**Kick-off: remote-controlled dart-shooting toy robot**

Our toy buyers want a humanoid robot that a child of six or more drives around the living room and fires darts with. Sales plans 100,000 sets a year. A set is the robot, its hand-held remote and thirteen darts.

**Play**
- It rolls at 0.15 m/s or more on a hard floor, turns, and can also be seen to walk, with arms and head moving along.
- It holds five darts and fires one per command, the next within 1 s.
- It has lights, speech and music.
- The remote gives nine direct commands from 5 m, from in front or behind.
- Children will pose the arms and twist the head. Neither may break anything.

**Size and mass**
- 340 mm tall, within 5 mm, to match the range on the shelf.
- At most 270 mm wide and 130 mm deep when it stands with legs together, arms hanging and darts loaded.
- The whole set with its cells: 1,000 g.

**Power**
- The robot runs on 6 V from AA cells that parents can buy anywhere (14.5 × 50.5 mm at most each).
- One hour of mixed play per set of cells.

**Strength and safety**
- 70 N fore and aft, shared by the two feet, must break nothing.
- ISO 8124-1 applies. No dart may fit the small-parts cylinder, and none may leave with more than 0.08 J.
- EN IEC 62115 applies: cells only accessible with a tool, and no loose screws.
- Dry indoor use.

**Cost**
- US$12 a set ex works, without cells. This is the figure the retail price hangs on, so challenge every motor, sensor and electronic module.

Processes, suppliers and the way it works are open. Please come back with a layout, the main load cases and an honest list of what will miss or needs testing.

# The design

**What the brief really loads**

Driving is light work. The rough case is the child. 70 N on two feet is 35 N each. With ankles 113 mm below the hips, that is 35 × 113 = 4.0 N·m at each hip. At the floor, 42 mm below the ankle, the same push also tips the foot. At US$12 every motor must earn its place.

**Walking without leg motors**

Powered hips would add two gearmotors, each with a clutch to survive 4.0 N·m. Turning already needs two driven sides, so I put one motor in each foot and let the feet do the walking. One foot rolls while the other is braked by shorting its motor, and the passive legs swing 10° each way.

Each leg and a hidden link form a parallelogram, 113 mm high and 22 mm wide, which keeps the trunk upright. A rocker in the pelvis makes the legs swing against each other. Rods from the thighs swing the arms, and the left arm's crank turns the head through 40°. Two motors therefore move wheels, legs, arms and head.

**Rocker, link and stops under 70 N**

The rocker works 28 mm above the hips, so each end takes 35 × 113 / 28 = 141 N. Its 4 mm acetal beam sees about 23 MPa at its worst section. Pushed the same way, both feet put 282 N on its spigot.

The foot's tipping moment puts 35 × 42 / 22 = 67 N on ankle pin and link. The link has an H section, and I estimate that it buckles near 200 N. Its hub runs in a slot of the thigh and ends the step. Steel carries all four pivots: a 6 mm hip shaft, a 4 mm link shaft, 4 mm ankle pins and 3 mm pins at the links' feet.

**Foot drive**

A 130-size motor gives 0.83 mN·m at 3,800 rpm. Three gear pairs, 10:30, 10:30 and 12:40, make 30:1. That leaves about 16 mN·m after losses, or 1.1 N at a 28 mm wheel.

At the end of a step the foot must raise the trunk: 10 N × tan 10° / 2 = 0.9 N, plus rolling drag. That takes about all of the rated force. The motor could give 5.7 N at stall, but the tyres slip sooner, as a foot carries only about 5 N, shared with its idlers. Their grip at a full step has to be worked out before release. At about 125 rpm the speed is π × 28 mm × 125 / 60 = 0.18 m/s with both feet rolling.

Driven wheels have TPE tyres. The idlers are bare acetal, so they can scrub sideways in a turn.

**Five darts in 130 mm of depth**

A magazine feeding one barrel must take in the whole 60 mm dart, with stroke and spring behind it, and needs drives to feed and cock every shot. Instead, five bores stand in a turning drum, each with its own spring, plunger and latch. The child cocks them by pushing the darts in, and the tips stand out in front. Bores on a 21 mm circle lie 12.3 mm apart, which clears the finned tips. One fixed cam lifts each latch in turn.

The spring has 0.15 N/mm and relaxes from 18 to 6 mm of compression: 0.075 × (18² − 6²) = 22 mJ. A third 130 motor turns the drum through a worm and a spur pair, 150:1, so shots come 0.47 s apart. I estimate 42 mN·m to lift a latch, against 53 available. The worm holds the drum when the motor is off.

The darts have a PP shaft with a TPE tip moulded over its barb.

**Joints that give way to a child**

The arm hangs on its crank through a toothed clutch under a 13 N spring, which slips at about 0.14 N·m. The head's springy collar clicks out at about 0.1 N·m, and a rib of the torso stops the head. Elbows turn through 90° by hand and are held by a rubber ring.

**Infrared, and one main board**

Radio works in any direction but needs a module at both ends. Infrared needs a lamp and receivers, so cost decides for it. One receiver looks out of the visor and a second out of the back of the head, so the robot need not face the child.

There are no encoders. Steps are timed, and run to the mechanical stop. A current shunt tells the controller when a latch has passed the cam.

**Materials and tools at 100,000 a year**

This volume pays for injection moulds.
- Shells are ABS, mostly 1.6 mm thick, split so that most open without slides.
- Most sliding pieces are acetal. Gears alternate between acetal and PA6, so that unlike plastics mesh.
- Lenses are polycarbonate and the key mat is silicone.
- Axles, shafts and pivot pins are headed from steel wire and nickel plated.

Shins, feet and upper arms use the same pieces left and right, which saves tools. Plain bearings moulded into the pieces replace rolling bearings.

Motors, speaker, switch, lamps, gear pins, clips, contacts and screws are bought.

**Leads through moving joints**

Two leads run down each leg with slack at hip and ankle. Two pass through each hollow shoulder journal and four through the neck. The ring's lamps sit on the fixed torso, so no lead turns with the drum. Different kinds of lead have different plugs on the main board. Left and right of one kind can still be swapped, and the final key test must catch that.

**Building and opening it**

Feet, legs, arms, head and launcher are built as units. The torso's front lies face down in a nest and takes launcher, head, arms and legs. The rods are pinned to the cranks, and the torso's back closes over everything. The main board goes on from behind and is plugged before the backpack is screwed on, so service starts with four screws. Four AA cells lie across the backpack behind a door with a captive M3 screw in a brass insert.

**Check against the brief**

- Height: met, 341 mm against 340 ± 5 mm.
- Width and depth: met when standing, 240 mm and about 103 mm, or 109 mm once the darts grow to 66 mm; 270 and 130 mm are allowed. At a full step the feet span about 138 mm.
- Mass: missed, about 1,140 g by estimate. Wall thickness and the stronger hips cost this. The shells must lose the 140 g before release; how far their 1.6 mm walls can come down has to be worked out piece by piece, and it costs stiffness under drops and the 70 N.
- Speed: met at 6 V with both feet rolling, 0.18 m/s; to be tested as the cells run down. At rated load it sinks to the required 0.15 m/s at about 5.1 V, or 1.27 V a cell, which comes early. Unless the drag on the floor proves lighter, motor or gearing must change. Stepping halves the speed, as only one foot moves.
- Turning, and walking with moving arms and head: to be tested, as nothing senses the legs.
- Five darts, next shot within 1 s: met, 0.47 s at rated load. Eight spare ones make up the thirteen.
- Dart energy: met, as the spring releases only 22 mJ of the 80 mJ allowed.
- Small-parts cylinder: to be tested with the gauge. The 60 mm dart has little margin, and a child could choke. It must grow to 66 mm before release, as the cylinder's longest diagonal is √(57.1² + 31.7²) = 65.3 mm. The model still has the 60 mm darts, and its shells still have the 140 g to lose.
- Lights, speech and music: met, with lamps in visor, ring and shoulders, and a 0.5 W speaker.
- Nine commands: met, one key each. 5 m from front and back: to be tested.
- 6 V from AA cells: met, four in series. The bay has 15 × 51.1 mm for each cell of 14.5 × 50.5 mm.
- One hour of play: to be tested. It takes about 0.7 Ah at 0.7 A.
- 70 N on the feet: to be tested, with the stresses above.
- Posing and twisting: to be tested at the two slip torques, and against the stops of neck, shoulders and elbows, where nothing gives way.
- Cell access: met by the captive screws on robot and remote. The rest of both standards is to be tested.
- Dry indoor use: met. Nothing is sealed, so the robot must stay dry.
- Cost: not costed, so US$12 isn't shown. Pieces, moulds and assembly must be priced before release. Three motors, no encoders, infrared and shared pieces serve it; 75 tapping screws work against it.

One more weak spot: a hanging forearm clears the thigh by about 3 mm, but by only 0.5 mm with all play taken up. The round boss on the thigh's outside must be made lower.

design.py (build123d, millimetres) builds the pieces and their assembly, and ends with product, the parts list, where each made piece names the folder of its shop programs. Its other words: bodies: what moves as one, the first standing still; joins: how the copies of a body hold; joints: a tree, each at 0 in the pose drawn; stops: copies that meet at the end of a range; loops: pins that close a linkage; couples: gears, screws, belts and cables; followers: pushed along until they touch; rolls: how it runs on the floor; springs: their two ends; cables: drawn only; order: each copy with the way it comes from, and how far; show: about six seconds of the product at work; along: threaded on before the wire is fixed; beside: lies by the product; limbs: a latch, tab or flap that bends as part of its piece; yearly: how many are made in a year; spec: the ratings, loads, sizes and flows of such a product; drives: what moves each axis; tools: tool points with their payload. Part 1 of 4:

FILE: design.py
"""Remote-controlled dart-shooting toy robot, with its remote and spare darts.

The robot faces -y and its left is +x. Trunk, head, shoulder and leg pieces take their heights from the floor.
"""

import math
from functools import cache
from itertools import count, pairwise

from build123d import *


# ---------------------------------------------------------------- axes
LEG_X = 38.5  # each leg from the centre plane
ANKLE_Z = 42
KNEE_Z = 110
HIP_Z = 155
STEP = 10  # swing of a leg, each way
PIVOT_Y = 11  # hip and ankle
LINK_Y = -11  # the parallelogram's link; the weight stands between link and leg, and takes up the play of all four pivots
HIP, ANKLE = (PIVOT_Y, HIP_Z), (PIVOT_Y, ANKLE_Z)
SHOULDER_Z = 256
ARM_X = 79.5
ELBOW = (-10, 203)  # y, z
ELBOW_BEND = {1: 67, -1: 81}  # left and right, from hanging straight
ELBOW_RANGE = 90
POSE_RANGE = 90  # an arm on its clutch, each way
DRUM = (0, 245)  # x, z

# ---------------------------------------------------------------- moulding and fastening
WALL = 1.6
FILLET = WALL / 2  # inside corners between walls
ROOT = 0.6  # at the roots of ribs and bosses
DRAFT = 1
SHELL_DRAFT = 1.5
BOSS_DRAFT = 0.6
LEAD_IN = 0.3
FIT = 0.1  # a side, between pieces that are set together
PLAY = 0.25  # on the diameter of moulded bearings
LEG_PLAY = 0.15  # and of the parallelogram's, which run on steel
PRESS = 0.03  # interference on the diameter of knurled pins and motor shafts
SLIP = 0.05  # round pins that lie trapped
SCREW_D = 2.6
PILOT_D = 2.1
PILOT_DEPTH = 7.5
CLEAR_D = 2.9
BOSS_D = 5.5
WELL_D = 5.6
WELL_BOSS_D = 8.4
WELL_FLOOR = 2
WELL_ROOT = 0.3  # round the floor of a well or socket: all that the screw's head or the spigot leaves
SPIGOT = 1.5
PEG_D = 2.5  # pegs of the trims
MODULE = 0.5
BACKLASH = 0.1

# ---------------------------------------------------------------- drafted shapes
# An outline is a list of corners (u, v) or (u, v, radius) on a parting plane; heights run along the mould's pull.
FACE = Plane.XZ  # u = x, v = z, heights toward the front
SIDE = Plane.YZ  # u = y, v = z, heights toward +x
PLAN = Plane.XY  # u = x, v = y, heights upward
FRONT, BACK = 1, -1
CUT = Mode.SUBTRACT


def tan(degrees):
    return math.tan(math.radians(degrees))


def polar(radius, degrees, about=(0, 0)):
    return about[0] + radius * math.cos(math.radians(degrees)), about[1] + radius * math.sin(math.radians(degrees))


def rect(u0, u1, v0, v1, r=0):
    return [(u0, v0, r), (u1, v0, r), (u1, v1, r), (u0, v1, r)]


def flipped(points):
    return [(-p[0], *p[1:]) for p in reversed(points)]


def whole(half):
    """A symmetric outline from its right half."""
    return half + flipped([p for p in half if p[0]])


def pairs(places):
    return [(s * u, v) for u, v in places for s in (1, -1)]


def inset(points, by):
    """The outline moved inward; its corner radii follow."""
    flat = [Vector(p[0], p[1]) for p in points]
    way = math.copysign(1, sum(a.cross(b).Z for a, b in zip(flat, flat[1:] + flat[:1])))
    moved = []
    for k, p in enumerate(points):
        a, b = (flat[k] - flat[k - 1]).normalized(), (flat[(k + 1) % len(flat)] - flat[k]).normalized()
        q = flat[k] + Vector(-a.Y - b.Y, a.X + b.X) * (way * by / (1 + a.dot(b)))
        r = p[2] if len(p) > 2 else 0
        moved.append((q.X, q.Y, max(r - math.copysign(1, way * a.cross(b).Z) * by, 0.3) if r else 0))
    return moved


def ring(plane, points, height, like):
    """An outline in space: control points and weights of its sides and round corners. height is a number, or (at u = v = 0, rise in u, rise in v)."""
    h, du, dv = height if isinstance(height, tuple) else (height, 0, 0)
    at = [plane.from_local_coords((p[0], p[1], h + du * p[0] + dv * p[1])) for p in points]
    base, corners = [Vector(p[0], p[1]) for p in like], []
    for k, p in enumerate(at):
        a, b = at[k - 1] - p, at[(k + 1) % len(at)] - p
        turn = 180 - (base[k - 1] - base[k]).get_angle(base[(k + 1) % len(at)] - base[k])
        r = points[k][2] if len(like[k]) > 2 and like[k][2] else 0
        back = r * tan(turn / 2)
        corners.append(([p + a.normalized() * min(back, 0.48 * a.length), p, p + b.normalized() * min(back, 0.48 * b.length)], [1, math.cos(math.radians(turn / 2)), 1]) if r else ([p], [1]))
    sides = [([a[0][-1], b[0][0]], [1, 1]) for a, b in zip(corners, corners[1:] + corners[:1])]
    return [part for pair in zip(corners, sides) for part in pair if len(part[0]) > 1]


def form(plane, *levels):
    """A loft through levels (height, outline). A level (height, outline, fullness) is not passed through: it rounds the step between its neighbours (0.7 an ellipse, 2 nearly square)."""
    rings = [ring(plane, level[1], level[0], levels[0][1]) for level in levels]
    stops = [k for k, level in enumerate(levels) if len(level) == 2]
    faces = []
    for a, b in zip(stops, stops[1:]):
        pull = [level[2] if len(level) > 2 else 1 for level in levels[a:b + 1]]
        for strip in zip(*rings[a:b + 1]):
            rows = [points for points, _ in strip]
            if len(rows) == len(rows[0]) == 2 and abs((rows[0][1] - rows[0][0]).cross(rows[1][0] - rows[0][0]).normalized().dot(rows[1][1] - rows[0][0])) < 1e-8:
                faces.append(Face(Wire.make_polygon([*rows[0], *reversed(rows[1])])))
            else:
                faces.append(Face.make_bezier_surface(rows, [[w * f for w in strip[0][1]] for f in pull]))
    for end in (rings[0], rings[-1]):
        faces.append(Face(Wire([Edge.make_line(*p) if len(p) == 2 else Edge.make_bezier(*p, weights=w) for p, w in end])))
    return Solid(Shell(faces))


def wire(plane, points, height):
    return Wire([Edge.make_line(*p) if len(p) == 2 else Edge.make_three_point_arc(p[0], (p[0] + p[1] * 2 * w[1] + p[2]) / (2 + 2 * w[1]), p[2]) for p, w in ring(plane, points, height, points)])


def pad(plane, points, root, tip, draft=DRAFT):
    """An extrusion from the height root to tip, which narrows toward tip (widens, if draft is negative)."""
    if not draft:
        return Solid.extrude(Face(wire(plane, points, root)), plane.z_dir * (tip - root))
    return form(plane, (root, points), (tip, inset(points, abs(tip - root) * tan(draft))))


def turned(plane, at, *profile):
    """A revolve about the plane's normal through at, from steps (diameter, height) or (diameter, height, radius)."""
    points = [(d / 2, *rest) for d, *rest in profile]
    points = [(0, points[0][1])] * bool(points[0][0]) + points + [(0, points[-1][1])] * bool(points[-1][0])
    outline = wire(Plane.XZ, points, 0) if any(p[2:] for p in points) else Wire.make_polygon([(r, 0, h) for r, h in points])
    return plane.location * Pos(*at) * Rot(0, 0, 37) * Solid.revolve(Face(outline), 360, Axis.Z)


def peg(plane, at, d, root, tip, draft=0.0):
    """A round pin or hole, d across at the height root, which narrows toward tip."""
    return turned(plane, at, (d, root), (d - 2 * abs(tip - root) * tan(draft), tip))


def rod(start, end, d):
    start, end = Vector(start), Vector(end)
    return Solid.make_cylinder(d / 2, (end - start).length, Plane(start, z_dir=end - start))


def half(plane, side):
    return pad(plane, rect(-400, 400, -400, 400), 0, side * 200, 0)


def pillow(plane, rim, crown, depth, wall=0.0, start=0.0, full=0.8):
    """A half body: it rises with draft from rim to the height start, and rounds over to a flat crown at depth.
    crown is an outline, or the box (u0, u1, v0, v1) that rim is shrunk into. With wall: the room inside."""
    way, depth = math.copysign(1, depth), abs(depth) - wall
    if isinstance(crown, tuple):
        (u0, u1), (v0, v1) = [(min(p[k] for p in rim), max(p[k] for p in rim)) for k in (0, 1)]
        ku, kv = (crown[1] - crown[0]) / (u1 - u0), (crown[3] - crown[2]) / (v1 - v0)
        crown = [(crown[0] + ku * (u - u0), crown[2] + kv * (v - v0), r * max(ku, kv)) for u, v, r in rim]
    lean = lambda h: inset(rim, wall + h * tan(SHELL_DRAFT))
    return form(plane, (0, lean(0)), *[(way * start, lean(start))] * bool(start), (way * depth, lean(depth), full), (way * depth, crown))


def soft(plane, rim, depth, edge, wall=0.0):
    """A drafted half body with a flat top and a rounded edge. With wall: the room inside."""
    way, rim = math.copysign(1, depth), inset(rim, wall)
    depth, edge = abs(depth) - wall, max(edge - wall, 0.5)
    lean = lambda h: inset(rim, h * tan(SHELL_DRAFT))
    return form(plane, (0, rim), (way * (depth - edge), lean(depth - edge)), (way * depth, lean(depth), 0.71), (way * depth, inset(lean(depth), edge)))


def strip(path, width):
    """The outline of a line of that width along a path."""
    flat = [Vector(*p[:2]) for p in path]
    ways = [(b - a).normalized() for a, b in zip(flat, flat[1:])]
    sides = [Vector(-a.Y - b.Y, a.X + b.X) * (width / 2 / (1 + a.dot(b))) for a, b in zip(ways[:1] + ways, ways + ways[-1:])]
    return [(q.X, q.Y) for q in [p + s for p, s in zip(flat, sides)] + [p - s for p, s in zip(flat, sides)][::-1]]


def slot(a, b, width):
    """The outline of a round-ended bar from a to b."""
    way = (Vector(*b) - Vector(*a)).normalized() * (width / 2)
    return [(*p, 0.47 * width) for p in strip([tuple(Vector(*a) - way), tuple(Vector(*b) + way)], width)]


def arc_slot(plane, about, radius, start, end, width, root, tip, draft=0.0):
    """A round-ended slot along an arc, between two angles, which widens toward tip."""
    def outline(wide, height):
        at = lambda r, angle: plane.from_local_coords((*polar(r, angle, about), height))
        low, high, beyond = radius - wide / 2, radius + wide / 2, math.degrees(wide / 2 / radius)
        corners = [at(low, start), at(low, (start + end) / 2), at(low, end), at(radius, end + beyond), at(high, end), at(high, (start + end) / 2), at(high, start), at(radius, start - beyond), at(low, start)]
        return Wire([Edge.make_three_point_arc(*corners[k:k + 3]) for k in range(0, 8, 2)])
    if not draft:
        return Solid.extrude(Face(outline(width, root)), plane.z_dir * (tip - root))
    return Solid.make_loft([outline(width, root), outline(width + 2 * abs(tip - root) * tan(draft), tip)], ruled=True)


def limb(rows, side, wall=0.0):
    """The front or back half of an upright body, through rows (z, half width, depth, bulge, corner radius[, fullness]). With wall: the room inside."""
    levels = []
    for k, (z, w, d, bulge, r, *full) in enumerate(rows):
        end = (k == 0) - (k == len(rows) - 1)
        w, d = w - wall, d - wall
        outline = whole([(w, 0, 0), (w - d * tan(2.5), -side * (d - bulge), max(r - wall, 1)), (0, -side * (d + bulge / 4), 200)])
        levels.append(((z + end * wall, 0, -side * end * tan(SHELL_DRAFT)), outline, *full))
    return form(PLAN, *levels)


def patches(body, plane, outlines, root, tip):
    """The parts of a slightly swollen body that stand on its surface as raised panels."""
    return [solid for points in outlines for solid in (pad(plane, points, root, tip, BOSS_DRAFT) & body).solids()]


def trenches(body, plane, outlines, root, tip):
    """Cutters for panel lines and recesses, which reach down to a slightly shrunk body."""
    return [solid for points in outlines for solid in (pad(plane, points, root, tip, -BOSS_DRAFT) - body).solids()]


def both(outline):
    return [outline, flipped(outline)]


def teeth(plane, count, root, tip, shift=0.0, turn=0.0):
    """An involute spur gear of MODULE; a tooth points along u at turn = 0."""
    pitch = MODULE * count / 2
    base, low, high = pitch * math.cos(math.radians(20)), pitch - MODULE * (1.25 - shift), pitch + MODULE * (0.95 + shift)
    roll = lambda r: math.degrees(math.tan(a := math.acos(min(base / r, 1))) - a)
    half = lambda r: math.degrees((MODULE * (math.pi / 2 + 2 * shift * tan(20)) - BACKLASH) / 2 / pitch) + roll(pitch) - roll(r)
    flank = [low, (max(low, base) + pitch + MODULE * shift) / 2 + 0.1, high]
    edges = []
    for k in range(count):
        mid = turn + 360 * k / count
        up, down = [polar(r, mid - half(r)) for r in flank], [polar(r, mid + half(r)) for r in reversed(flank)]
        edges += [Edge.make_three_point_arc(*up), Edge.make_line(up[-1], down[0]), Edge.make_three_point_arc(*down), Edge.make_line(down[-1], polar(low, mid + 360 / count - half(low)))]
    return plane.location * Pos(0, 0, root) * Solid.extrude(Face(Wire(edges)), (0, 0, tip - root))


def meshed(turn, driver, driven, toward):
    """The angle at which a gear stands in mesh; toward points from the driver's axis to its own."""
    return toward + 180 + 180 / driven - (turn - toward) * driver / driven


def bore(plane, at, d, mouth, end, draft=0.0):
    """A hole with a lead-in at its mouth."""
    way = math.copysign(LEAD_IN, end - mouth)
    return turned(plane, at, (d + 2 * LEAD_IN, mouth), (d, mouth + way), (d - 2 * abs(end - mouth) * tan(draft), end))


def posts(plane, places, side, tip=0.0, d=BOSS_D, reach=45):
    """Screw bosses, to be left standing in a shell's room: they end at the height tip."""
    return [peg(plane, at, d, tip, side * reach, -BOSS_DRAFT) for at in places]


def pilots(plane, places, side, top=0.0, depth=PILOT_DEPTH):
    return [turned(plane, at, (SCREW_D + 0.1, top), (PILOT_D, top + side * 0.5), (PILOT_D - 2 * depth * tan(BOSS_DRAFT), top + side * depth)) for at in places]


def wells(plane, places, side, floor=0.0, d=WELL_D, reach=45, root=WELL_ROOT):
    """The sunk holes for screw heads; each leaves a floor with a clearance hole."""
    seat = floor + side * WELL_FLOOR
    return [turned(plane, at, (CLEAR_D, floor), (CLEAR_D, seat), (d, seat, root), (d + 2 * abs(side * reach - seat) * tan(BOSS_DRAFT), side * reach)) for at in places]


def round_roots(room, plane, radius=ROOT, beyond=FIT):
    """Rounds the roots of the ribs or bosses that were last left standing in a room; they lie beyond that distance from the plane at which it is open."""
    fillet([edge for edge in room.edges(Select.NEW) if abs(plane.to_local_coords(edge.center()).Z) > beyond], radius)


def clamshell(skin, room, plane, side, screws=(), heads=BACK, depth=PILOT_DEPTH, rounded=()):
    """The half of a shell on that side, with its screw bosses: wells and sockets on the side of the heads, spigots and pilot holes on the other.
    rounded: the screws whose bosses stand free of the walls, and have a round root."""
    with BuildPart() as outer:
        add(skin & half(plane, side), clean=False)
        if screws and side == heads:
            add(wells(plane, screws, side, side * SPIGOT), mode=CUT)
        elif screws:
            add([turned(plane, at, (BOSS_D, 0), (BOSS_D - 0.15, -side * SPIGOT, WELL_ROOT)) for at in screws])
    with BuildPart() as inner:
        add(room & half(plane, side), clean=False)
        d = WELL_BOSS_D if side == heads else BOSS_D
        if rounded:
            add(posts(plane, rounded, side, d=d), mode=CUT)
            round_roots(inner, plane)
        if plain := [at for at in screws if at not in rounded]:
            add(posts(plane, plain, side, d=d), mode=CUT)
        if screws:
            socket = [(BOSS_D + 0.1 + 2 * LEAD_IN, 0), (BOSS_D + 0.1, side * LEAD_IN), (BOSS_D + 0.1, side * SPIGOT, WELL_ROOT)]
            add([turned(plane, at, *socket) for at in screws] if side == heads else pilots(plane, screws, side, -side * SPIGOT, depth))
    return outer.part, inner.part


def driven(plane, places, side, seat=SPIGOT + WELL_FLOOR):
    """The places of screws whose heads lie on that side of the plane, at the distance seat."""
    return [plane.location * Location((u, v, side * seat), (90 - 90 * side, 0, 0)) for u, v in places]


@cache
def moulding(skin, room):
    """A shell is its skin, which the mould's cavity forms, less its room, which the core forms."""
    with BuildPart() as shell:
        add(skin, clean=False)
        add(room, mode=CUT)
    return shell.part


def mirrored(part):
    with BuildPart() as other:
        add(part.mirror(Plane.YZ), clean=False)
    return other.part


# ---------------------------------------------------------------- head
HELMET = whole([(14, 283.5, 4), (22.5, 290, 9), (25.3, 311, 60), (23.3, 328.4, 16), (9, 339.2, 18)])
HELMET_CROWN = (-2.5, 2.5, 298, 319)
HELMET_DEPTH = {FRONT: 28, BACK: -27}
VISOR = whole([(0, 303.8, 0), (18.2, 304.2, 1.5), (18.6, 315, 3), (12.6, 319.4, 2), (0, 310.6, 0)])
VISOR_SEAT = 15
VISOR_SIDE = [(17.4, 303.8), (18.9, 303.8), (19.1, 316.2), (17.4, 317)]
VISOR_LAND = 18  # beside the window, wall and brow end in one flat land and not in two feather edges
CREST = whole([(0, 311, 0), (11.2, 320.4, 0), (15, 344, 0), (10.2, 344, 0), (7.4, 337, 0), (0, 330.6, 0)])
CREST_SEAT = 7
CREST_PEGS = pairs([(6, 325)])
MASK = whole([(4.2, 284.6, 1), (17.6, 292, 2), (18, 303, 0.6)])
MASK_PLAN = whole([(7.3, -29.5), (18.4, -15.5), (19, 1)])
MOUTH = whole([(3.2, 284.9, 0), (14, 291, 1), (13.4, 294.2, 1), (3.2, 289.4, 0)])
CHIN_PEG = (0, 288)
CHIN_FACE = 33.6
CHEEK = [(15.5, 283.2, 3), (25, 283.2, 4), (28.4, 287.5, 3), (28.4, 298, 3), (24, 302, 3), (16.5, 302, 3)]
EARS = pairs([(24.4, 309.6)])
EAR_STUDS = pairs([(26.2, 318.4)])
HORN = [(18.6, 313, 0.8), (25.4, 313, 0.8), (23.6, 331, 1), (21.4, 333.4, 1), (18.4, 327, 1)]
NECK_D = 30
NECK_FOOT = 269.6
NECK_TOP = 282
NECK_FLANGE = (274.9, 276.7)
STUB_D = 18  # the neck's lower end, which the collar clasps
FORK_R = 13.4  # the throat of the collar's fork, by which the head is turned
FINGER_R, FINGER_D, FINGER_TIP = 16.8, 3.6, 11  # the left crank's pin
FINGER_FLAT = 1.1  # above its axis: the pin's top stays clear of the neck's flange when the arm sags in its play
SWING = (-17.3, 14.7)  # of a crank, over a whole step
NECK_RATIO = -FINGER_R / FORK_R
NECK_RANGE = [round(NECK_RATIO * end, 1) for end in SWING[::-1]]
NECK_STOP_W = 2.4  # a rib of the torso, which stands in a gap of the flange
DETENT_AT, DETENT_DEPTH = 120, 0.8  # each side of the fork; the head slips at 0.1 N m, a third of what the linkage bears
BEAD_D, BEAD_TOP = 19.2, NECK_FOOT + 1.4  # the collar snaps over this bead at the stub's end
HEAD_SCREWS = [*pairs([(13.5, 292.5)]), (0, 329)]
EYE_BOARD = rect(-15, 15, 296, 322, 2)
EYE_BOARD_Y = -13
REAR_EYE = (0, 314)  # a second receiver looks out of the head's back
REAR_EYE_Y = -HELMET_DEPTH[BACK] - WALL
RECEIVER_PITCH = 2.54
EYE_SCREWS = pairs([(5.5, 299.4)])


@cache
def helmet(side, wall=0.0):
    return pillow(FACE, HELMET, HELMET_CROWN, HELMET_DEPTH[side], wall, full=0.62)


def prow(ahead=0.0):
    """The mask's wedge, seen from above."""
    return pad(PLAN, [(x, y - ahead * (y < 0)) for x, y in MASK_PLAN], 265, 310, 0)


def detent(angle, root, tip):
    """A vee that points at the neck's axis: a notch in the stub, or a nose of the collar."""
    r = STUB_D / 2 - DETENT_DEPTH
    return pad(PLAN, [(r, -0.2), (r + 1.6, -1.8), (r + 1.6, 1.8), (r, 0.2)], root, tip, 0).rotate(Axis.Z, angle)


def neck_gap():
    """The part of the flange that the stop rib sweeps."""
    ends = [Rot(0, 0, -end) * Pos(-math.copysign(NECK_STOP_W / 2 + 0.02, end), -r) for end in NECK_RANGE for r in (10, 20)]
    outline = [(ends[k].position.X, ends[k].position.Y) for k in (0, 1, 3, 2)]
    return pad(PLAN, outline, NECK_FLANGE[0] - 1, NECK_FLANGE[1] + FILLET + 0.1, 0) - peg(PLAN, (0, 0), NECK_D, NECK_FOOT, NECK_TOP)


@cache
def head_forms(side):
    front, (low, high) = side == FRONT, NECK_FLANGE
    with BuildPart() as skin:
        add(helmet(side))
        add(turned(PLAN, (0, 0), (STUB_D - 4, NECK_FOOT), (STUB_D - 0.4, NECK_FOOT + 0.05), (BEAD_D, BEAD_TOP - 0.4), (BEAD_D, BEAD_TOP - FIT), (STUB_D, BEAD_TOP - 0.08), (STUB_D, low - 0.1, ROOT),
                   (NECK_D, low + 0.1), (35, low + 0.2), (35, high - 0.3), (NECK_D, high, FILLET), (NECK_D, NECK_TOP, FILLET), (40.4, NECK_TOP + 0.6), (41.4, 284), (41.4, 289), (30, 293)))  # neck, with the flange that the torso traps
        add(detent(-side * DETENT_AT, NECK_FOOT - 1, low - 0.3), mode=CUT)
        depth = 23 if front else 9
        add([form(FACE, (0, cheek), (side * (depth - 3), inset(cheek, 0.6)), (side * depth, inset(cheek, 2.4))) for cheek in both(CHEEK)])
        steps = [(12.4, 0), (12, 5), (10.2, 5.2), (9.8, 11), (8.6, 11.2), (8.2, 15), (7.2, 16), (5.8, 16), (5.6, 15.4), (4, 15.4), (3.4, 16.4)]
        ears = [turned(FACE, at, *(steps if front else [(12.4, 0), (11.8, -15), (10, -17), (7, -17), (6.6, -18)])) for at in EARS]
        add(ears + [pad(FACE, plate, 0, 13 if front else -4.6) for plate in both(rect(26.4, 29.2, 286.6, 297.6, 0.8))])  # and side plates
        add([turned(FACE, at, (6.8, 0), (6.4, side * (3 if front else 13)), (4.4, side * (4.2 if front else 14.2))) for at in EAR_STUDS])
        rake = 0.66 if front else 0.3
        add([form(FACE, (0, horn), ((side * (2.5 + 333.8 * rake), 0, -side * rake), inset(horn, 0.9))) for horn in both(HORN)])
        ridge = whole([(0, 331.4), (6.6, 337.4), (9.2, 344)]) if front else rect(-8, 8, 300, 344, 2)
        add(patches(helmet(side, -0.9), FACE, [ridge], 0, side * 35))
        if not front:
            add(turned(FACE, REAR_EYE, (4.4, -REAR_EYE_Y - 0.8), (10, -REAR_EYE_Y - 3.6)), mode=CUT)  # opens the receiver's view to 45 degrees each way
        else:
            keel = patches(helmet(side, -1.5), FACE, [whole([(0, 334), (3.2, 338), (4.4, 344)])], 0, 35)
            add(keel + patches(helmet(side, -0.7), FACE, both(strip([(13.4, 320.4), (19.6, 315.8), (19.3, 303.6)], 1.6)), 4, 35))  # and brows
            add([pad(FACE, land, 16.8, VISOR_LAND, BOSS_DRAFT) for land in both(VISOR_SIDE)])
            add([neck_gap(), *[pad(FACE, land, VISOR_LAND, 24, -BOSS_DRAFT) for land in both(inset(VISOR_SIDE, -0.3))]], mode=CUT)
            add(pad(FACE, MASK, 0, 32) & prow())
            nose = [pad(FACE, rect(-3.6, 3.6, 299.4, 302.4, 0.8), 29, 30.1, 0), pad(FACE, rect(-2.8, 2.8, 291.4, 295, 1.2), 29, 30.4, 0)]
            add(nose + [pad(FACE, slot((x, 291), (x, 294.6), 6.8), 22.8, 23.6, 20) for x in (-22, 22)])  # and the rims of the cheeks' ports
            ports = [pad(FACE, slot((x, 291), (x, 294.6), 4.8), 24, 20.6, 8) for x in (-22, 22)] + [pad(FACE, rect(x - 0.3, x + 0.3, 292, 294.4), 30, 31, 0) for x in (-1.1, 1.1)]
            lines = trenches(prow(-0.5), FACE, both(rect(10.4, 10.9, 294.4, 302.2)), 23.6, 32) + [pad(FACE, strip([(x - 0.6, z + 1.2), (x + 0.6, z - 1.2)], 0.6), 15.8, 17, 0) for x, z in EARS]
            vents = trenches(helmet(side, 0.4), FACE, [line for z in (321.8, 324, 326.2) for line in both(strip([(14.6, z), (17.4, z + 2)], 0.6))], 8, 35)
            add(ports + lines + vents + [peg(FACE, at, PEG_D + FIT, 35, 18) for at in (*CREST_PEGS, CHIN_PEG)], mode=CUT)
    with BuildPart() as room:
        add(helmet(side, WALL))
        add(turned(PLAN, (0, 0), (STUB_D - 4, NECK_FOOT - 1), (STUB_D - 4, high - 0.3), (NECK_D - 2 * WALL, high, FILLET), (NECK_D - 2 * WALL, NECK_TOP + 1.8),
                   (37.4, NECK_TOP + 2.6, FILLET), (37.4, 288, FILLET), (26, 292)))
        add(pad(FACE, rect(-STUB_D / 2 - 1, 0, NECK_FOOT - 1, low - 0.3), 0, side * 3.6))  # the leads leave here, through the collar's mouth
        add([pad(FACE, inset(cheek, WALL + 0.3), 0, 18.8) if front else soft(FACE, inset(cheek, WALL + 0.3), -7, FILLET) for cheek in both(CHEEK)])
        add([peg(FACE, at, 8.4, 0, 3.4, DRAFT) if front else turned(FACE, at, (8.4, 0), (7.9, -15, FILLET)) for at in EARS])
        add([peg(FACE, at, 3.4, 0, 2, DRAFT) if front else turned(FACE, at, (3.4, 0), (3, -12, FILLET)) for at in EAR_STUDS])
        if front:
            add([pad(FACE, slot((x * 0.75, z), (x, z), 5.2), 0, 11.6) for x, z in EARS])
            add([pad(FACE, inset(MASK, WALL), 0, 32) & prow(-2.3), *[pad(FACE, gap, 0, deep) for low, deep in ((285.6, 11), (289.4, 14.2), (294.6, 15.4)) for gap in both(rect(14, 21, low, low + 5.7))]])
            add(pad(FACE, VISOR, 0, 31, BOSS_DRAFT))
            add(posts(FACE, EYE_SCREWS, FRONT, -EYE_BOARD_Y + BOARD_T, 5), mode=CUT)
            add(pilots(FACE, EYE_SCREWS, FRONT, -EYE_BOARD_Y + BOARD_T, 9))
        else:
            x, z = REAR_EYE
            add(pad(FACE, rect(x - 3.8, x + 3.8, z - 4, z + 4, 0.6), 2.6 - REAR_EYE_Y, -30, -BOSS_DRAFT), mode=CUT)  # the receiver's seat
            add([pad(FACE, rect(x - 2.6, x + 2.6, z - 5, z + 2.75), -REAR_EYE_Y, 3 - REAR_EYE_Y, -DRAFT), peg(FACE, REAR_EYE, 4.4, 1 - REAR_EYE_Y, -30)])
    return clamshell(skin.part, room.part, FACE, side, HEAD_SCREWS, depth=14, rounded=() if front else HEAD_SCREWS[2:])


def make_head_front():
    return moulding(*head_forms(FRONT))


def make_head_back():
    return moulding(*head_forms(BACK))


def make_neck_collar():
    """A springy C round the neck's stub. The crank's pin lies in its fork, and its noses click out of their notches when the head is twisted"""
    low, high, throat, r = NECK_FOOT + 0.2, NECK_FLANGE[0] - 0.3, FINGER_D / 2 + 0.15, STUB_D / 2 + FIT
    tine = [(r, throat + 2.8), (r + 1.6, throat + 1.3), (FORK_R, throat), (FORK_R + 3, throat + 1.5), (FORK_R + 3, throat + 3.2), (r - 2, throat + 4.6)]
    with BuildPart() as collar:
        for end in (low, high):
            add(peg(PLAN, (0, 0), 2 * (r + WALL), BEAD_TOP, end, BOSS_DRAFT))
            add([pad(PLAN, [(u, side * v) for u, v in tine], BEAD_TOP, end, BOSS_DRAFT) for side in (1, -1)])
            add(pad(PLAN, [(0, 0), *[polar(20, angle) for angle in (DETENT_AT + 14, 180, -DETENT_AT - 14)]], BEAD_TOP, end, -DRAFT), mode=CUT)
        add([bore(PLAN, (0, 0), 2 * r + 0.1, high, BEAD_TOP, BOSS_DRAFT), peg(PLAN, (0, 0), BEAD_D + 2 * FIT, BEAD_TOP, low, -DRAFT)], mode=CUT)
        add([detent(side * DETENT_AT, BEAD_TOP, high - ROOT + 0.2) for side in (1, -1)])
    return collar.part


@cache
def visor_forms():
    """A pane that fills the window from inside, with a flange behind the brow."""
    with BuildPart() as skin:
        add(patches(helmet(FRONT, 0.3), FACE, [inset(VISOR, 0.15)], VISOR_SEAT, 35))
        add(patches(helmet(FRONT, WALL + 0.12), FACE, [whole([(13.4, 306, 1), (13.4, 321, 2)])], VISOR_SEAT + 0.5, 35))
    return skin.part, helmet(FRONT, WALL + 1.3)


def make_visor():
    return moulding(*visor_forms())


@cache
def crest_forms():
    with BuildPart() as skin:
        add(patches(helmet(FRONT, -1.7), FACE, [CREST], CREST_SEAT, 36))
        add(patches(helmet(FRONT, -2.5), FACE, [whole([(0, 313.2), (8.8, 321.2), (10.6, 333.6), (7.4, 334.4), (0, 328.6)])], 12, 36))
        add(patches(helmet(FRONT, -3.1), FACE, [whole([(0, 314.6), (1.4, 316.4), (1.4, 328.4), (0, 327.4)])], 12, 36))  # keel
        add(trenches(helmet(FRONT, -1.9), FACE, both(strip([(5.4, 322.6), (8, 324), (9, 330.6)], 0.8)) + both(strip([(4.6, 318.8), (7.4, 321.4)], 0.8)), 14, 36), mode=CUT)
    with BuildPart() as room:
        add(helmet(FRONT, -0.12))
        add([peg(FACE, at, PEG_D, 22.6, 35) for at in CREST_PEGS], mode=CUT)
    return skin.part, room.part


def make_crest():
    return moulding(*crest_forms())


@cache
def mouth_forms():
    with BuildPart() as skin:
        add(pad(FACE, MOUTH, 18, 36, BOSS_DRAFT) & prow(3))
        add(pad(FACE, rect(-3.4, 3.4, 284.2, 290.8, 0.6), 28, CHIN_FACE, 3))  # chin
    with BuildPart() as room:
        add(prow(0.02))
        add(peg(FACE, CHIN_PEG, PEG_D, 27.4, 35), mode=CUT)
    return skin.part, room.part


def make_mouth_trim():
    return moulding(*mouth_forms())


# ---------------------------------------------------------------- torso
PLATE_WALL = 1.4
PLATE_GAP = PLATE_WALL + 0.15  # the dark shell lies this far under the light plates' skin
TRUNK_DEPTH = 36.5
CORE_DEPTH = TRUNK_DEPTH - PLATE_GAP
TRUNK_TOP = 281
WAIST = 34.5
CHEST = [(29.6, 210, 3), (47, 210.5, 10), (53, 223, 14), (54.6, 238, 30), (54.2, 276, 13), (29.6, 283, 3)]
CHEST_CROWN = {FRONT: (32.2, 49.6, 228, 263), BACK: (32.2, 48.5, 226, 268)}
CHEST_DEPTH = {FRONT: 37, BACK: -30}
FLANK = [(48, 230, 1), (56, 230, 1), (56, 268, 4), (51, 274.5, 3), (48, 274.5, 1)]
FLANK_RIBS = [236 + 3.2 * k for k in range(9)]
SEAM = [(45.6, 279.9), (50.1, 272.2), (51.6, 263), (51.6, 230), (49.1, 219.8)]  # along the chest's edge
SEAM_LEDGE = [(-12, 281), (-12, 277), (-21.6, 274), (-29, 268), (-32.6, 262), (-33.2, 238), (-29.8, 230), (-29.6, 225.5), (-24.6, 219), (-41, 219), (-41, 281)]  # y, z: its steep side ends in a ledge and not in a knife edge
GRILLE_AT = pairs([(40.3, 245.3)])
GRILLE = whole([(0, -15.4, 20), (6.6, -14.4, 2.5), (6.6, 14.4, 2.5), (0, 15.4, 20)])
GRILLE_SEAT = 35.8
GRILLE_PEGS = [(0, -9), (0, 9)]
HIP_ARMOUR = [(12.5, 171.5, 2), (31, 171.5, 16), (42.5, 176, 6), (44.5, 189, 20), (42.6, 200.3, 4), (31, 200.3, 12), (15.4, 184.4, 10)]
HIP_PLATE = rect(39.6, 45.6, 178.6, 198, 2)
HIP_CROWN = (16.5, 37, 175.5, 193)
HIP_DEPTH = {FRONT: 35.8, BACK: -29}
DISC_AT = pairs([(30, 184.2)])
DISC_D = 8.4
CROTCH = whole([(16.4, 141.5, 4), (18.2, 190, 2)])
CROTCH_DEPTH = {FRONT: CORE_DEPTH, BACK: -29.5}
BUTTON = (0, 177.4)
BUTTON_D = 10.4
BADGE = whole([(2.5, 197.6, 0.6), (6.3, 209.4, 0.8), (4.7, 214.8, 0.6)])
BADGE_PEGS = [(0, 202), (0, 211)]
RING_D = (33.2, 53)
RING_FLANGE_D = 55.4
RING_FOOT = CORE_DEPTH + 0.05
TORSO_SCREWS = pairs([(45, 269.5), (43.5, 221.5), (36.6, 189.5)])
PLATE_SCREWS = [*pairs([(21.5, 219.5)]), (0, 187)]
PLATE_CUP = 25
PACK_SCREWS = pairs([(39, 236), (39, 259)])
PACK_DEPTH = 38
LAMP_PEGS = [polar(21.5, a, DRUM) for a in (76, 110)]
LAMP_WIRES = polar(22.8, 270, DRUM)
CHEST_SILL = [(0, 211.9), (-12, 212.3), (-19, 213.5), (-24, 215.4), (-28.6, 218.4), (-31.4, 222), (-32.4, 228), (0, 228)]  # y, z: the opening between the trunk and each side of the chest
JOURNAL_D = 12
JOURNAL_END_D = 11.55  # it tapers toward the crank, and the torso's bearings follow
BEARING_X = 49.4  # the outer shoulder bearing
LUG_W, LUG_R = 8, 12.6  # the shoulder's stop lug, which swings in a window of the flank


@cache
def trunk(wall=0.0, foot=150):
    """The middle of the chest and the belly."""
    rim = whole([(WAIST, foot, 3), (WAIST, 213, 3), (41, 227, 5), (41, TRUNK_TOP, 4)])
    crown = whole([(24, foot + 8, 2), (24, 215, 3), (35, 233, 4), (35, 267.6, 3)])
    return pillow(FACE, rim, crown, TRUNK_DEPTH, wall, start=14, full=0.85)


@cache
def chest(side, hand, wall=0.0):
    body = pillow(FACE, CHEST, CHEST_CROWN[side], CHEST_DEPTH[side], wall, start=11, full=0.78)
    return body if hand > 0 else body.mirror(Plane.YZ)


@cache
def hip_armour(side, hand, wall=0.0):
    body = pillow(FACE, HIP_ARMOUR, HIP_CROWN, HIP_DEPTH[side], wall, start=14, full=0.75)
    return body if hand > 0 else body.mirror(Plane.YZ)


@cache
def crotch(side, wall=0.0):
    return pillow(FACE, CROTCH, (-14.6, 14.6, 149.5, 186), CROTCH_DEPTH[side], wall, start=24, full=0.8)


def core(side, wall=0.0):
    return trunk(PLATE_GAP + wall, 176) if side == FRONT else soft(FACE, inset(rect(-WAIST, WAIST, 176, TRUNK_TOP, 4), PLATE_GAP), -20, 2.5, wall)


@cache
def torso_forms(side):
    front = side == FRONT
    with BuildPart() as skin:
        add([core(side), crotch(side)])
        add([body(side, hand) for hand in (1, -1) for body in (chest, hip_armour)])
        reach = 19 if front else -11
        add([form(FACE, (0, flank), (reach, inset(flank, 0.5)), (reach + side * 4, inset(flank, 2.6))) for flank in both(FLANK)] + [pad(FACE, plate, 0, side * 7.5, 4) for plate in both(HIP_PLATE)])
        add([turned(SIDE, (0, 186), (9, hand * 42), (8.4, hand * 46.4), (4.6, hand * 47), (3.6, hand * 48.4), (1.6, hand * 48.8)) for hand in (1, -1)])  # hip studs
        if front:
            hands = [(1, 0), (-1, 1)]
            lines = [[(32.6, 268.6), (41, 270), (48.6, 267.8)], [(32.6, 270.4), (39.6, 271.6)], [(32.6, 222.6), (41, 221.4), (47.6, 223.2)], [(32.6, 225.6), (41, 224.8), (47.8, 226.2)]]
            add([cut for hand, pick in hands for cut in trenches(chest(side, hand, 0.4), FACE, [both(strip(line, 0.5))[pick] for line in lines], 14, 40)], mode=CUT)  # panel lines
            add([cut & pad(SIDE, SEAM_LEDGE, -60, 60, 0) for hand, pick in hands for cut in trenches(chest(side, hand, 0.4), FACE, [both(strip(SEAM, 2))[pick]], 11.5, 40)], mode=CUT)
            rivets = [peg(FACE, (hand * x, z), 1.3, 35, top, 3) for hand in (1, -1) for x, z, top in ((34, 266.8, 36.9), (34, 264.6, 37.4), (47, 264.6, 37.4))]
            ribs = [form(FACE, (18, both(rect(51, 55.4, z - 0.8, z + 0.8))[pick]), (30, both(rect(51, 53.6, z - 0.6, z + 0.6))[pick])) for _, pick in hands for z in FLANK_RIBS]
            eye = [(17.4, 174.6, 1), (28, 176.4, 12), (35.4, 182.4, 5), (35, 190.6, 4), (25, 189.6, 12)]
            eyes = [plate for hand, pick in hands for plate in patches(hip_armour(side, hand, -0.5), FACE, [both(eye)[pick]], 24, 40)]
            frames = [[(x + u, z + v, r) for u, v, r in GRILLE] for x, z in GRILLE_AT]
            button = turned(FACE, BUTTON, (BUTTON_D, 34), (BUTTON_D - 0.3, 40), (8.4, 41.2), (6.4, 41.4), (6, 40.8), (4.6, 40.8), (3.6, 41.8), (0, 42))  # fixed, with no switch behind it
            add([*rivets, *ribs, *eyes, *[pad(FACE, inset(frame, -2.2), 34.6, 38.2, 14) for frame in frames], button])
            marks = [strip([(12.6, 172), (10.8, 150.6), (0.4, 150.6)], 0.5), strip([(11.2, 160.6), (0.4, 160.6)], 0.5), [(2.4, 152.4), (9, 152.4), (8.8, 158.6), (5.2, 158.6)]]
            add([pad(FACE, inset(frame, -FIT), GRILLE_SEAT, 39, -3) for frame in frames] + [pad(FACE, mark, CORE_DEPTH - 0.4, 38, 0) for outline in marks for mark in both(outline)], mode=CUT)
            add([peg(FACE, at, 1.1, CORE_DEPTH - 0.5, CORE_DEPTH) for at in pairs([(4.6, 153.8), (7.4, 153.8), (6.8, 157)])]
                + [peg(FACE, at, 1.9, CORE_DEPTH - 1, CORE_DEPTH + 1.8) for at in LAMP_PEGS] + posts(FACE, LAUNCHER_SCREWS, FRONT, -LAUNCHER_EAR_Y, reach=20))
            holes = [peg(FACE, at, PEG_D + FIT, 39, 32) for at in [*[(x + u, z + v) for x, z in GRILLE_AT for u, v in GRILLE_PEGS], *DISC_AT]]
            add(holes + [peg(FACE, at, 3.4, 40, 6, BOSS_DRAFT) for at in LAUNCHER_SCREWS] + wells(FACE, PLATE_SCREWS, FRONT, PLATE_CUP, BOSS_D + 0.3, root=FIT), mode=CUT)
        else:
            add(pilots(FACE, PACK_SCREWS, FRONT, CHEST_DEPTH[BACK]), mode=CUT)
    with BuildPart() as room:
        add([core(side, WALL), crotch(side, WALL)])
        add([body(side, hand, WALL) for hand in (1, -1) for body in (chest, hip_armour)])
        add([pad(FACE, inset(plate, WALL), 0, side * (7.5 - WALL), 4) for plate in both(HIP_PLATE)])
        if front:
            add([pad(FACE, inset([(x + u, z + v, r) for u, v, r in GRILLE], -1), 34.2, 40, 0) for x, z in GRILLE_AT], mode=CUT)
            add([*[pad(SIDE, CHEST_SILL, hand * 29, hand * 33, 0) for hand in (1, -1)], peg(FACE, BUTTON, BUTTON_D - 3.4, 30, 39, DRAFT), peg(FACE, DRUM, NOSE_D + 2 * FIT, 20, 40, -0.01),
                 pad(FACE, rect(LAMP_WIRES[0] - 4, LAMP_WIRES[0] + 4, LAMP_WIRES[1] - 6, LAMP_WIRES[1] + 1.8, 1), 25, 37)])
            add(posts(FACE, LAUNCHER_SCREWS, FRONT, -LAUNCHER_EAR_Y) + posts(FACE, PLATE_SCREWS, FRONT, PLATE_CUP, WELL_BOSS_D + 0.4), mode=CUT)
        else:
            add(pad(FACE, whole([(12.5, 159, 2), (12.5, 175.4, 1), (30.4, 177.6, 1), (30.4, 276, 2)]), 0, -40, BOSS_DRAFT))  # the backpack reaches in here
            add([form(FACE, *[(h, both(rect(29 - h / 90, 34.6 + h / 90, z, 278.6 + h / 90))[k]) for h, z in ((0, 211.8), (-11, 212.2), (-17.6, 213.8))]) for k in (0, 1)])
        rib = 42 if front else CRANK_X + CRANK_HUB + 0.3  # inner shoulder bearing; the back's keeps the crank in, and is boxed to the outer one
        if front:
            ribs = [rect(x, x + 1.4, SHOULDER_Z - 9.4, SHOULDER_Z + 9.4) for x in (rib, BEARING_X)]
            ribs += [strip([(rib + 0.7, SHOULDER_Z + 8), TORSO_SCREWS[0]], 1.2)]  # ties it to the screw's boss
            add([pad(FACE, web, 0, 40, -BOSS_DRAFT) for outline in ribs for web in both(outline)], mode=CUT)
        else:
            boxes = both(rect(rib + 1.4, BEARING_X, SHOULDER_Z - 8.6, SHOULDER_Z + 8.6, FILLET + 0.3))
            add([pad(FACE, inset(box, -1.4), 0, -40, -BOSS_DRAFT) - pad(FACE, box, 0, -40, BOSS_DRAFT) for box in boxes], mode=CUT)
            round_roots(room, FACE)
            add(posts(FACE, PACK_SCREWS, BACK, -21), mode=CUT)
        above = pad(FACE, rect(-70, 70, SHOULDER_Z - LUG_W / 2 - 0.14, TRUNK_TOP), 0, side * 20, BOSS_DRAFT)
        add([peg(SIDE, (0, SHOULDER_Z), 2 * LUG_R + 2, hand * (BEARING_X + 1.8), hand * 58) & above for hand in (1, -1)])
        add([turned(SIDE, (0, SHOULDER_Z), (JOURNAL_END_D + PLAY, hand * (CRANK_X + CRANK_HUB)), (JOURNAL_D + PLAY, hand * FLANGE_X[0])) for hand in (1, -1)])
        if front:
            add(pad(FACE, rect(-NECK_STOP_W / 2, NECK_STOP_W / 2, NECK_FLANGE[0], TRUNK_TOP), NECK_D / 2 - 1, 35, -BOSS_DRAFT), mode=CUT)  # stops the head
        add([peg(PLAN, (0, 0), NECK_D + 2 * PLAY, 270, 285), *[pad(FACE, gap, 0, side * 14) for gap in both(rect(19, 46, 168, 177.8))]])  # neck and thighs stand in here
        add([pad(FACE, gap, 0, 17 if front else -21) for gap in both(rect(19.2, 33, 168, 181))])  # and their levers swing here
        block = pad(FACE, rect(-25, 25, HIP_Z - BLOCK_H / 2 - SLIP, HIP_Z + BLOCK_H / 2 + SLIP), 0, -BLOCK_Y[not front] + side * SLIP, 0)
        add([block, *[pad(FACE, gap, 0, 30 if front else -25.4) for gap in both(rect(10, 19.8, 173.8, 184))]])
    outer, inner = clamshell(skin.part, room.part, FACE, side, TORSO_SCREWS, depth=19)
    if front:  # the launcher's posts stand past the parting
        outer += posts(FACE, LAUNCHER_SCREWS, FRONT, -LAUNCHER_EAR_Y, reach=2)
        inner += pilots(FACE, LAUNCHER_SCREWS, FRONT, -LAUNCHER_EAR_Y, 10)
    return outer, inner


def make_torso_front():
    return moulding(*torso_forms(FRONT))


def make_torso_back():
    return moulding(*torso_forms(BACK))


PISTONS = [((15.6, 215.6), (6.4, 193)), ((27.4, 225), (13.8, 190.2))]
BELT = whole([(6.9, 164.7, 0.6), (9.5, 174.7, 0.6), (12.4, 176.4, 1), (15.4, 186.6, 1), (2.2, 193.4, 1)])


@cache
def chest_plate_forms():
    face = TRUNK_DEPTH
    with BuildPart() as skin:
        add(trunk())
        add(turned(FACE, DRUM, (58, 20), (57.6, 38), (56.4, 40.4), (54.6, 41)))  # bezel of the ring
        add(form(FACE, (face - 1, BELT), (38.4, inset(BELT, 0.3)), (39.2, inset(BELT, 1.2))))
        add([pad(FACE, line, 38.8, 40, 0) for line in both(strip([(13, 185.6), (11.6, 180.6), (6.4, 182.6)], 0.5))] + [pad(FACE, rect(-0.25, 0.25, 183.6, 192), 38.8, 40, 0)], mode=CUT)
        rams, flutes = [], []
        for hand in (1, -1):
            for (top, foot), lift in zip(PISTONS, (0.2, -0.6)):
                a, b = Vector(hand * top[0], -face - lift, top[1]), Vector(hand * foot[0], -face, foot[1])
                along, length = Plane(a, z_dir=b - a), (b - a).length
                collar = lambda at: [(4.8, at - 0.4), (5.7, at), (5.7, at + 1.2), (4.8, at + 1.6)]
                sleeve = [(0, -1), (4.4, 0), (4.4, 9.6), (3.2, 10), (3.2, 12)] if length > 30 else [(4.8, 0)]
                rams.append(turned(along, (0, 0), *sleeve, *[step for at in (length - 24, length - 18, length - 12)[length < 30:] for step in collar(at)], (4.2, length - 10.2), (4.2, length)))
                flutes.append([tuple(a + (b - a).normalized() * at)[::2] for at in ((1.6, 8.4) if length > 30 else (length - 9, length - 5))])
        add(rams)
        add([pad(FACE, strip(flute, 0.8), face + 1.2, face + 4, 0) for flute in flutes], mode=CUT)
        add([turned(FACE, at, (7, face - 1), (6.6, 39.8), (4.8, 40), (4.6, 39.6), (3.8, 39.6), (3.4, 40.3)) for at in pairs([foot for _, foot in PISTONS])]
            + [turned(FACE, at, (8.8, face - 1), (8.4, 39.8), (6.2, 40), (6, 39.6), (5, 39.6), (4.6, 40.3)) for at in pairs([PISTONS[0][0]])])
        block = [(14, 268, 1), (23.5, 260, 1), (28.6, 274.4, 1), (19.4, 279.6, 1)]
        add(patches(trunk(-1.9), FACE, both(block), 19, 42))  # collar blocks, each with two flutes
        add(trenches(trunk(-0.9), FACE, [f for a, b in (((18.4, 269.6), (21.4, 276.2)), ((22.2, 266.6), (25.4, 274.2))) for f in both(strip([a, b], 1.2))], 22, 42), mode=CUT)
        add(trenches(trunk(0.4), FACE, [f for z in (202.4, 205.4, 208.4) for f in both(strip([(22.4 + (z - 202) * 0.4, z - 2), (32, z + 1.4)], 0.5))], 22, 42), mode=CUT)
        add([pad(FACE, rib, 0, 14) for z in (202.4, 205, 207.6) for rib in both(rect(WAIST - 1.2, WAIST + 0.9, z - 0.9, z + 0.9, 0.7))])  # ribs of the waist
        add([*[peg(FACE, at, PEG_D + FIT, 42, 33) for at in BADGE_PEGS], peg(FACE, (0, 195.2), 2.4, 42, 33)], mode=CUT)
    with BuildPart() as room:
        add(trunk(PLATE_WALL))
        add([pad(FACE, inset(rim, -0.3), 0, 45, BOSS_DRAFT) for rim in both(CHEST)])
        add(pad(FACE, whole([(46, 140), (46, 200.6), (30.6, 200.6), (15, 185), (11.8, 175.4), (9.3, 174.9), (6.7, 165.2)]), 0, face + 0.1, BOSS_DRAFT))
        add(turned(FACE, DRUM, (RING_FLANGE_D + 0.9, 10), (RING_FLANGE_D + 0.3, 37.3), (RING_D[1] + 0.9, 37.3), (RING_D[1] + 0.3, 37.3 + LEAD_IN), (RING_D[1] + 0.2, 42)))
        add([peg(FACE, BUTTON, BUTTON_D + 0.5, 30, 42, BOSS_DRAFT), peg(PLAN, (0, 0), NECK_D + 1.2, 270, 285)])
        add(posts(FACE, PLATE_SCREWS, FRONT, PLATE_CUP + WELL_FLOOR), mode=CUT)
        add(pilots(FACE, PLATE_SCREWS, FRONT, PLATE_CUP + WELL_FLOOR))
    return skin.part, room.part


def make_chest_plate():
    return moulding(*chest_plate_forms())

def make_chest_ring():
    """A frosted channel over the lamp board; three pins hold that board down."""
    inner, outer, foot = *RING_D, RING_FOOT
    with BuildPart() as lens:
        add(turned(FACE, DRUM, (RING_FLANGE_D, foot), (RING_FLANGE_D, 37.2), (outer, 37.2, FILLET), (outer - 0.3, 41.6), (outer - 3, 43.2), (inner + 5, 45), (inner + 2, 44.6)))
        add(peg(FACE, DRUM, inner, foot, 46, -BOSS_DRAFT), mode=CUT)
        add(turned(FACE, DRUM, (outer - 3, foot - 1), (outer - 3.4, 41, FILLET), (inner + 3.1, 43.3, FILLET), (inner + 2.8, foot - 0.5)), mode=CUT)
        for angle in range(0, 360, 90):  # marks
            add([pad(FACE, strip([polar(r, angle - 7, DRUM), polar(r, angle + 7, DRUM)], 0.7), floor, 46, 0) for r, floor in ((20.8, 44.1), (23.2, 43.4))], mode=CUT)
        add([peg(FACE, polar(21.5, a, DRUM), 2.2, foot + BOARD_T, 43, -DRAFT) for a in (90, 195, 345)])
    return lens.part


def make_grille():
    with BuildPart() as grille:
        add(pad(FACE, GRILLE, 0, 1.5, 0))
        with BuildSketch(FACE.offset(1.5)):  # woven mesh, as staggered diamonds
            with Locations(*[(1.15 * column, 2 * row) for row in range(-6, 7) for column in range(-4, 5) if (row + column) % 2 == 0]):
                Polygon((0.85, 0), (0, 1.5), (-0.85, 0), (0, -1.5), align=None)
        extrude(amount=-0.45, mode=CUT)
        add([peg(FACE, at, PEG_D, 0, -2.6) for at in GRILLE_PEGS])
    return grille.part


def make_waist_disc():
    with BuildPart() as disc:
        add(turned(FACE, (0, 0), (PEG_D - 0.5, -2.8), (PEG_D, -2.5), (PEG_D, 0), (DISC_D, 0), (DISC_D, 1), (DISC_D - 1.2, 1.6)))
        add(pad(FACE, rect(-2.8, 2.8, -0.6, 0.6), 1, 2, 0), mode=CUT)
    return disc.part


def make_badge():
    with BuildPart() as badge:
        add(pad(FACE, BADGE, 0, 3.4, 6))
        add(pad(FACE, inset(BADGE, 1.7), 3.4, 1.6, 15), mode=CUT)
        add([peg(FACE, at, PEG_D, 0, -1.5) for at in BADGE_PEGS])
    return badge.part


# ---------------------------------------------------------------- battery bays, for AA cells (IEC R6, 14.5 x 50.5 at most) lying across
CELL_D, CELL_L = 14.3, 50.3
CELL_PITCH = 15
BAY_HALF = 28
BAY_DEPTH = 17
DOOR_T = 1.7
CONTACT_X = 27.2  # the contact plates' inner faces
CONTACT_W = 12
CONTACT_BARB = (1.2, 0.35)  # length and height of the barbs on a bridge's two edges, which bite into the bay's webs
CONTACT_BARBS_AT = (-4, 0, 4)  # along each edge; a bridge goes in either way up
PACK_BAY = (181.5, 4, -PACK_DEPTH)  # lower edge, cells, height of the outer face
SPEAKER_AT = (0, 261)
SPEAKER_D = 28
SWITCH_AT = (0, 165.5)
SWITCH_SCREWS = [(SWITCH_AT[0] + u, SWITCH_AT[1]) for u in (-8.5, 8.5)]
SWITCH_Y = 29.6
DOOR_SCREW = (3, 10, 4)  # captive: thread, length, and the length of the thread beyond its neck
DOOR_CUP_D, DOOR_CUP = 9, 2.5  # the head lies so deep in the door
INSERT_D, INSERT_L = 4, 4
INSERT_DEPTH = DOOR_CUP + DOOR_SCREW[1] - INSERT_L - 0.1  # the loose screw's thread has room between door and insert


def cell_rows(low, count, face):
    return [low + CELL_PITCH * (k + 0.5) for k in range(count)]


def cell_depth(low, count, face):
    return -face - BAY_DEPTH + CELL_D / 2 + 0.15


def door_screw(low, count, face):
    return 0, low - 6


def door_outline(low, count, face):
    return whole([(6, low - 12, 3), (6, low - 1.6, 0.6), (BAY_HALF + 1.6, low - 1.6, 1.5), (BAY_HALF + 1.6, low + count * CELL_PITCH + 0.2, 0.6)])


def battery_bay(skin, room, bay):
    """Sinks a bay into the back of a shell: pocket, cell ribs, contact slots, the door's recess, tab slots and the insert's boss."""
    low, count, face = bay
    high, floor, seat = low + count * CELL_PITCH, face + BAY_DEPTH, face + DOOR_T
    pocket, screw = rect(-BAY_HALF, BAY_HALF, low, high, 0.6), door_screw(*bay)
    cup, insert, end = seat + DOOR_CUP, face + INSERT_DEPTH, face + INSERT_DEPTH + INSERT_L + 1.2
    with BuildPart() as hollow:
        add(pad(FACE, pocket, floor, face - 1, -BOSS_DRAFT))
        lines = [low + k * CELL_PITCH for k in range(count + 1)]
        add([pad(FACE, guide, floor, floor - 10, BOSS_DRAFT) for z in lines for guide in both(rect(CELL_L / 2 + 0.4, CONTACT_X - 0.3, z - 2.8, z + 2.8))]
            + [pad(FACE, rect(-20, 20, z - 1, z + 1), floor, floor - 2.6, 8) for z in lines[1:-1]], mode=CUT)
        fillet([edge for edge in hollow.edges().group_by(Axis.Y)[0] if edge.length > BAY_HALF], ROOT)  # along the cells
        webs = [both(rect(CONTACT_X - 0.6, BAY_HALF + 1, z - 1.35, z + 1.35)) for z in lines]  # between and beside the contact plates
        add([pad(FACE, web, floor, floor - 9.5, BOSS_DRAFT) for k, pair in enumerate(webs) for web in (pair if k in (0, count) else [pair[k % 2 == 0]])], mode=CUT)
        add(pad(FACE, inset(door_outline(*bay), -0.2), seat, face - 1, 0))
    with BuildPart() as outer:
        add(skin, clean=False)
        add([hollow.part, turned(FACE, screw, (DOOR_CUP_D + 0.6, seat - 0.1), (DOOR_CUP_D + 0.3, cup), (INSERT_D + 0.7, cup), (INSERT_D + 0.5, insert - 0.3), (INSERT_D, insert),
                                 (INSERT_D, insert + INSERT_L), (INSERT_D - 0.6, insert + INSERT_L), (INSERT_D - 0.7, end))], mode=CUT)
    with BuildPart() as inner:
        add(room, clean=False)
        add([pad(FACE, inset(pocket, -1.4), floor + 1.5, face, -BOSS_DRAFT), pad(FACE, inset(door_outline(*bay), -1.6), seat + 1.4, face, 0)], mode=CUT)
        add(turned(FACE, screw, (DOOR_CUP_D + 3.4, face), (DOOR_CUP_D + 3.1, cup + 1.4), (INSERT_D + 4.4, cup + 1.4), (INSERT_D + 4.1, end + 1.2)), mode=CUT)
        add(pad(FACE, rect(-3.8, 3.8, screw[1], low - 0.5), end + 0.6, face, -BOSS_DRAFT), mode=CUT)  # ties the boss to the pocket
        add([pad(FACE, tab, floor + 2, seat - 0.1, BOSS_DRAFT) for tab in both(rect(9, 17, high - 0.4, high + 3.4))]
            + [pad(FACE, rect(CONTACT_X - 0.4, BAY_HALF + 0.1, z - 1.8, z + 1.8), floor + 2, floor - 0.1, 0) for z in cell_rows(*bay)[::count - 1]])  # solder tabs pass here
    return outer.part, inner.part


def battery_door(bay, tapped=True):
    low, count, face = bay
    high, seat = low + count * CELL_PITCH, face + DOOR_T
    with BuildPart() as door:
        add(pad(FACE, door_outline(*bay), seat, face, 0))
        add([pad(FACE, tab, seat, seat + 1.3, 0) for tab in both(rect(9.6, 16.4, high - 3, high + 2))])
        add([pad(FACE, rect(-8, 8, z, z + 1), face + 0.4, face - 1, 0) for z in (low + 2, low + 4.5, low + 7)], mode=CUT)  # thumb grip
        add(peg(FACE, door_screw(*bay), DOOR_CUP_D, seat, seat + DOOR_CUP, 3))
        add(peg(FACE, door_screw(*bay), 6.4, face, face + DOOR_CUP, 2), mode=CUT)
        if tapped:  # M3: the screw is turned through it, and stays by its neck
            add(peg(FACE, door_screw(*bay), DOOR_SCREW[0], face, seat + DOOR_CUP), mode=CUT)
    return door.part


def make_battery_door():
    return battery_door(PACK_BAY)


@cache
def backpack_forms():
    """The light blue back: collar, battery bay, speaker slots and switch. Only its edges show."""
    column = whole([(14.6, 155.4, 4), (14.6, 168, 3), (22.6, 177.2, 3), (WAIST, 177.2, 4), (WAIST, TRUNK_TOP, 4)])
    pack = whole([(30, 216, 6), (47, 225, 8), (47, 270, 7), (30, 276, 4)])
    inside = -PACK_DEPTH + PLATE_WALL
    with BuildPart() as skin:
        add([soft(FACE, column, -PACK_DEPTH, 2.2), soft(FACE, pack, -PACK_DEPTH + 0.6, 4)])
        add(turned(PLAN, (0, 0), (67, 278), (67, 282), (64.6, 293)) & half(FACE, BACK))  # collar
        rows = [(math.sqrt(11.5 ** 2 - (3.3 * k) ** 2) - 1, SPEAKER_AT[1] + 3.3 * k) for k in range(-3, 4)]
        slots = [*[slot((-reach, z), (reach, z), 1.7) for reach, z in rows], rect(-4.6, 4.6, SWITCH_AT[1] - 2, SWITCH_AT[1] + 2, 0.5)]
        add(wells(FACE, PACK_SCREWS, BACK, CHEST_DEPTH[BACK]) + [pad(FACE, opening, inside + 0.1, -40, 0) for opening in slots], mode=CUT)
    with BuildPart() as room:
        add([soft(FACE, column, -PACK_DEPTH, 2.2, PLATE_WALL), soft(FACE, pack, -PACK_DEPTH + 0.6, 4, PLATE_WALL)])
        add([body(BACK, hand, -0.2) for hand in (1, -1) for body in (chest, hip_armour)])
        add(pad(FACE, rect(-33.6, 33.6, 140, 181.6), 0, CROTCH_DEPTH[BACK] - 0.2, BOSS_DRAFT))
        add(peg(PLAN, (0, 0), NECK_D + 1.2, 270, 285))
        hollow = peg(PLAN, (0, 0), 61, 280, 300) & pad(SIDE, [(-35, 280.55), (35, 281.6), (35, 299), (-35, 299)], -40, 40, 0)  # of the collar
        add(hollow.fillet(FILLET, hollow.faces().sort_by(Axis.Z)[0].edges()) & half(FACE, BACK))
        add(pad(SIDE, [(-1, 285), (26, 292), (33, 292.4), (33, 299), (-1, 299)], -40, 40, 0))
        add(posts(FACE, PACK_SCREWS, BACK, CHEST_DEPTH[BACK], WELL_BOSS_D) + posts(FACE, SWITCH_SCREWS, BACK, -SWITCH_Y, 5), mode=CUT)
        round_roots(room, FACE, beyond=PACK_DEPTH - 3)
        add(pilots(FACE, SWITCH_SCREWS, BACK, -SWITCH_Y, 6.6))
        add(turned(FACE, SPEAKER_AT, (SPEAKER_D + 2.8, inside + 3), (SPEAKER_D + 2.8, -40)), mode=CUT)  # the speaker's seat
        add(turned(FACE, SPEAKER_AT, (SPEAKER_D + 0.8, inside + 3), (SPEAKER_D + 0.2, inside + 2.6), (SPEAKER_D + 0.2, inside + 1), (SPEAKER_D - 4, inside + 1), (SPEAKER_D - 4, inside)))
    return battery_bay(skin.part, room.part, PACK_BAY)


def make_backpack():
    return moulding(*backpack_forms())


# ---------------------------------------------------------------- shoulder (the left one; the right is its mirror image)
POD = [(57.2, 279, 2), (102, 282.4, 2), (120.2, 256, 2.5), (110, 229, 4), (95, 226.4, 20), (62, 231, 3), (57.2, 239, 4)]
POD_FACE = [(58.2, 277.8, 2), (100.6, 280.4, 2), (117.2, 257.4, 2), (108, 236.4, 4), (93, 233, 20), (62.4, 234.4, 3), (58.2, 241, 4)]
POD_DEPTH = 24
POD_CREASE = 257
POD_SCREWS = [(107, 250), (88, 257), (72, 274)]
LAMP = Plane((100, 0, 278.5), x_dir=(0, 1, 0), z_dir=(math.cos(math.radians(20)), 0, math.sin(math.radians(20))))
LENS_D = 24
LENS_FLANGE_D = 26
LENS_WALL = 1.4
LED_SEAT = -4
FLANGE_X = (60, 63)  # the journal's toothed flange
FLANGE_D = 22
NOSE_PIN_D = 10  # the journal's outer end, which carries the dog and runs in a rib
CLUTCH_TEETH = 12
DOG_W, DOG_T = 18, 3
CLUTCH_SPRING = dict(wire=1.0, outer=14.5, active_coils=3, free_length=18.5, fitted_length=9)  # 13 N: the clutch slips at 0.14 N m, three times a straight arm's weight
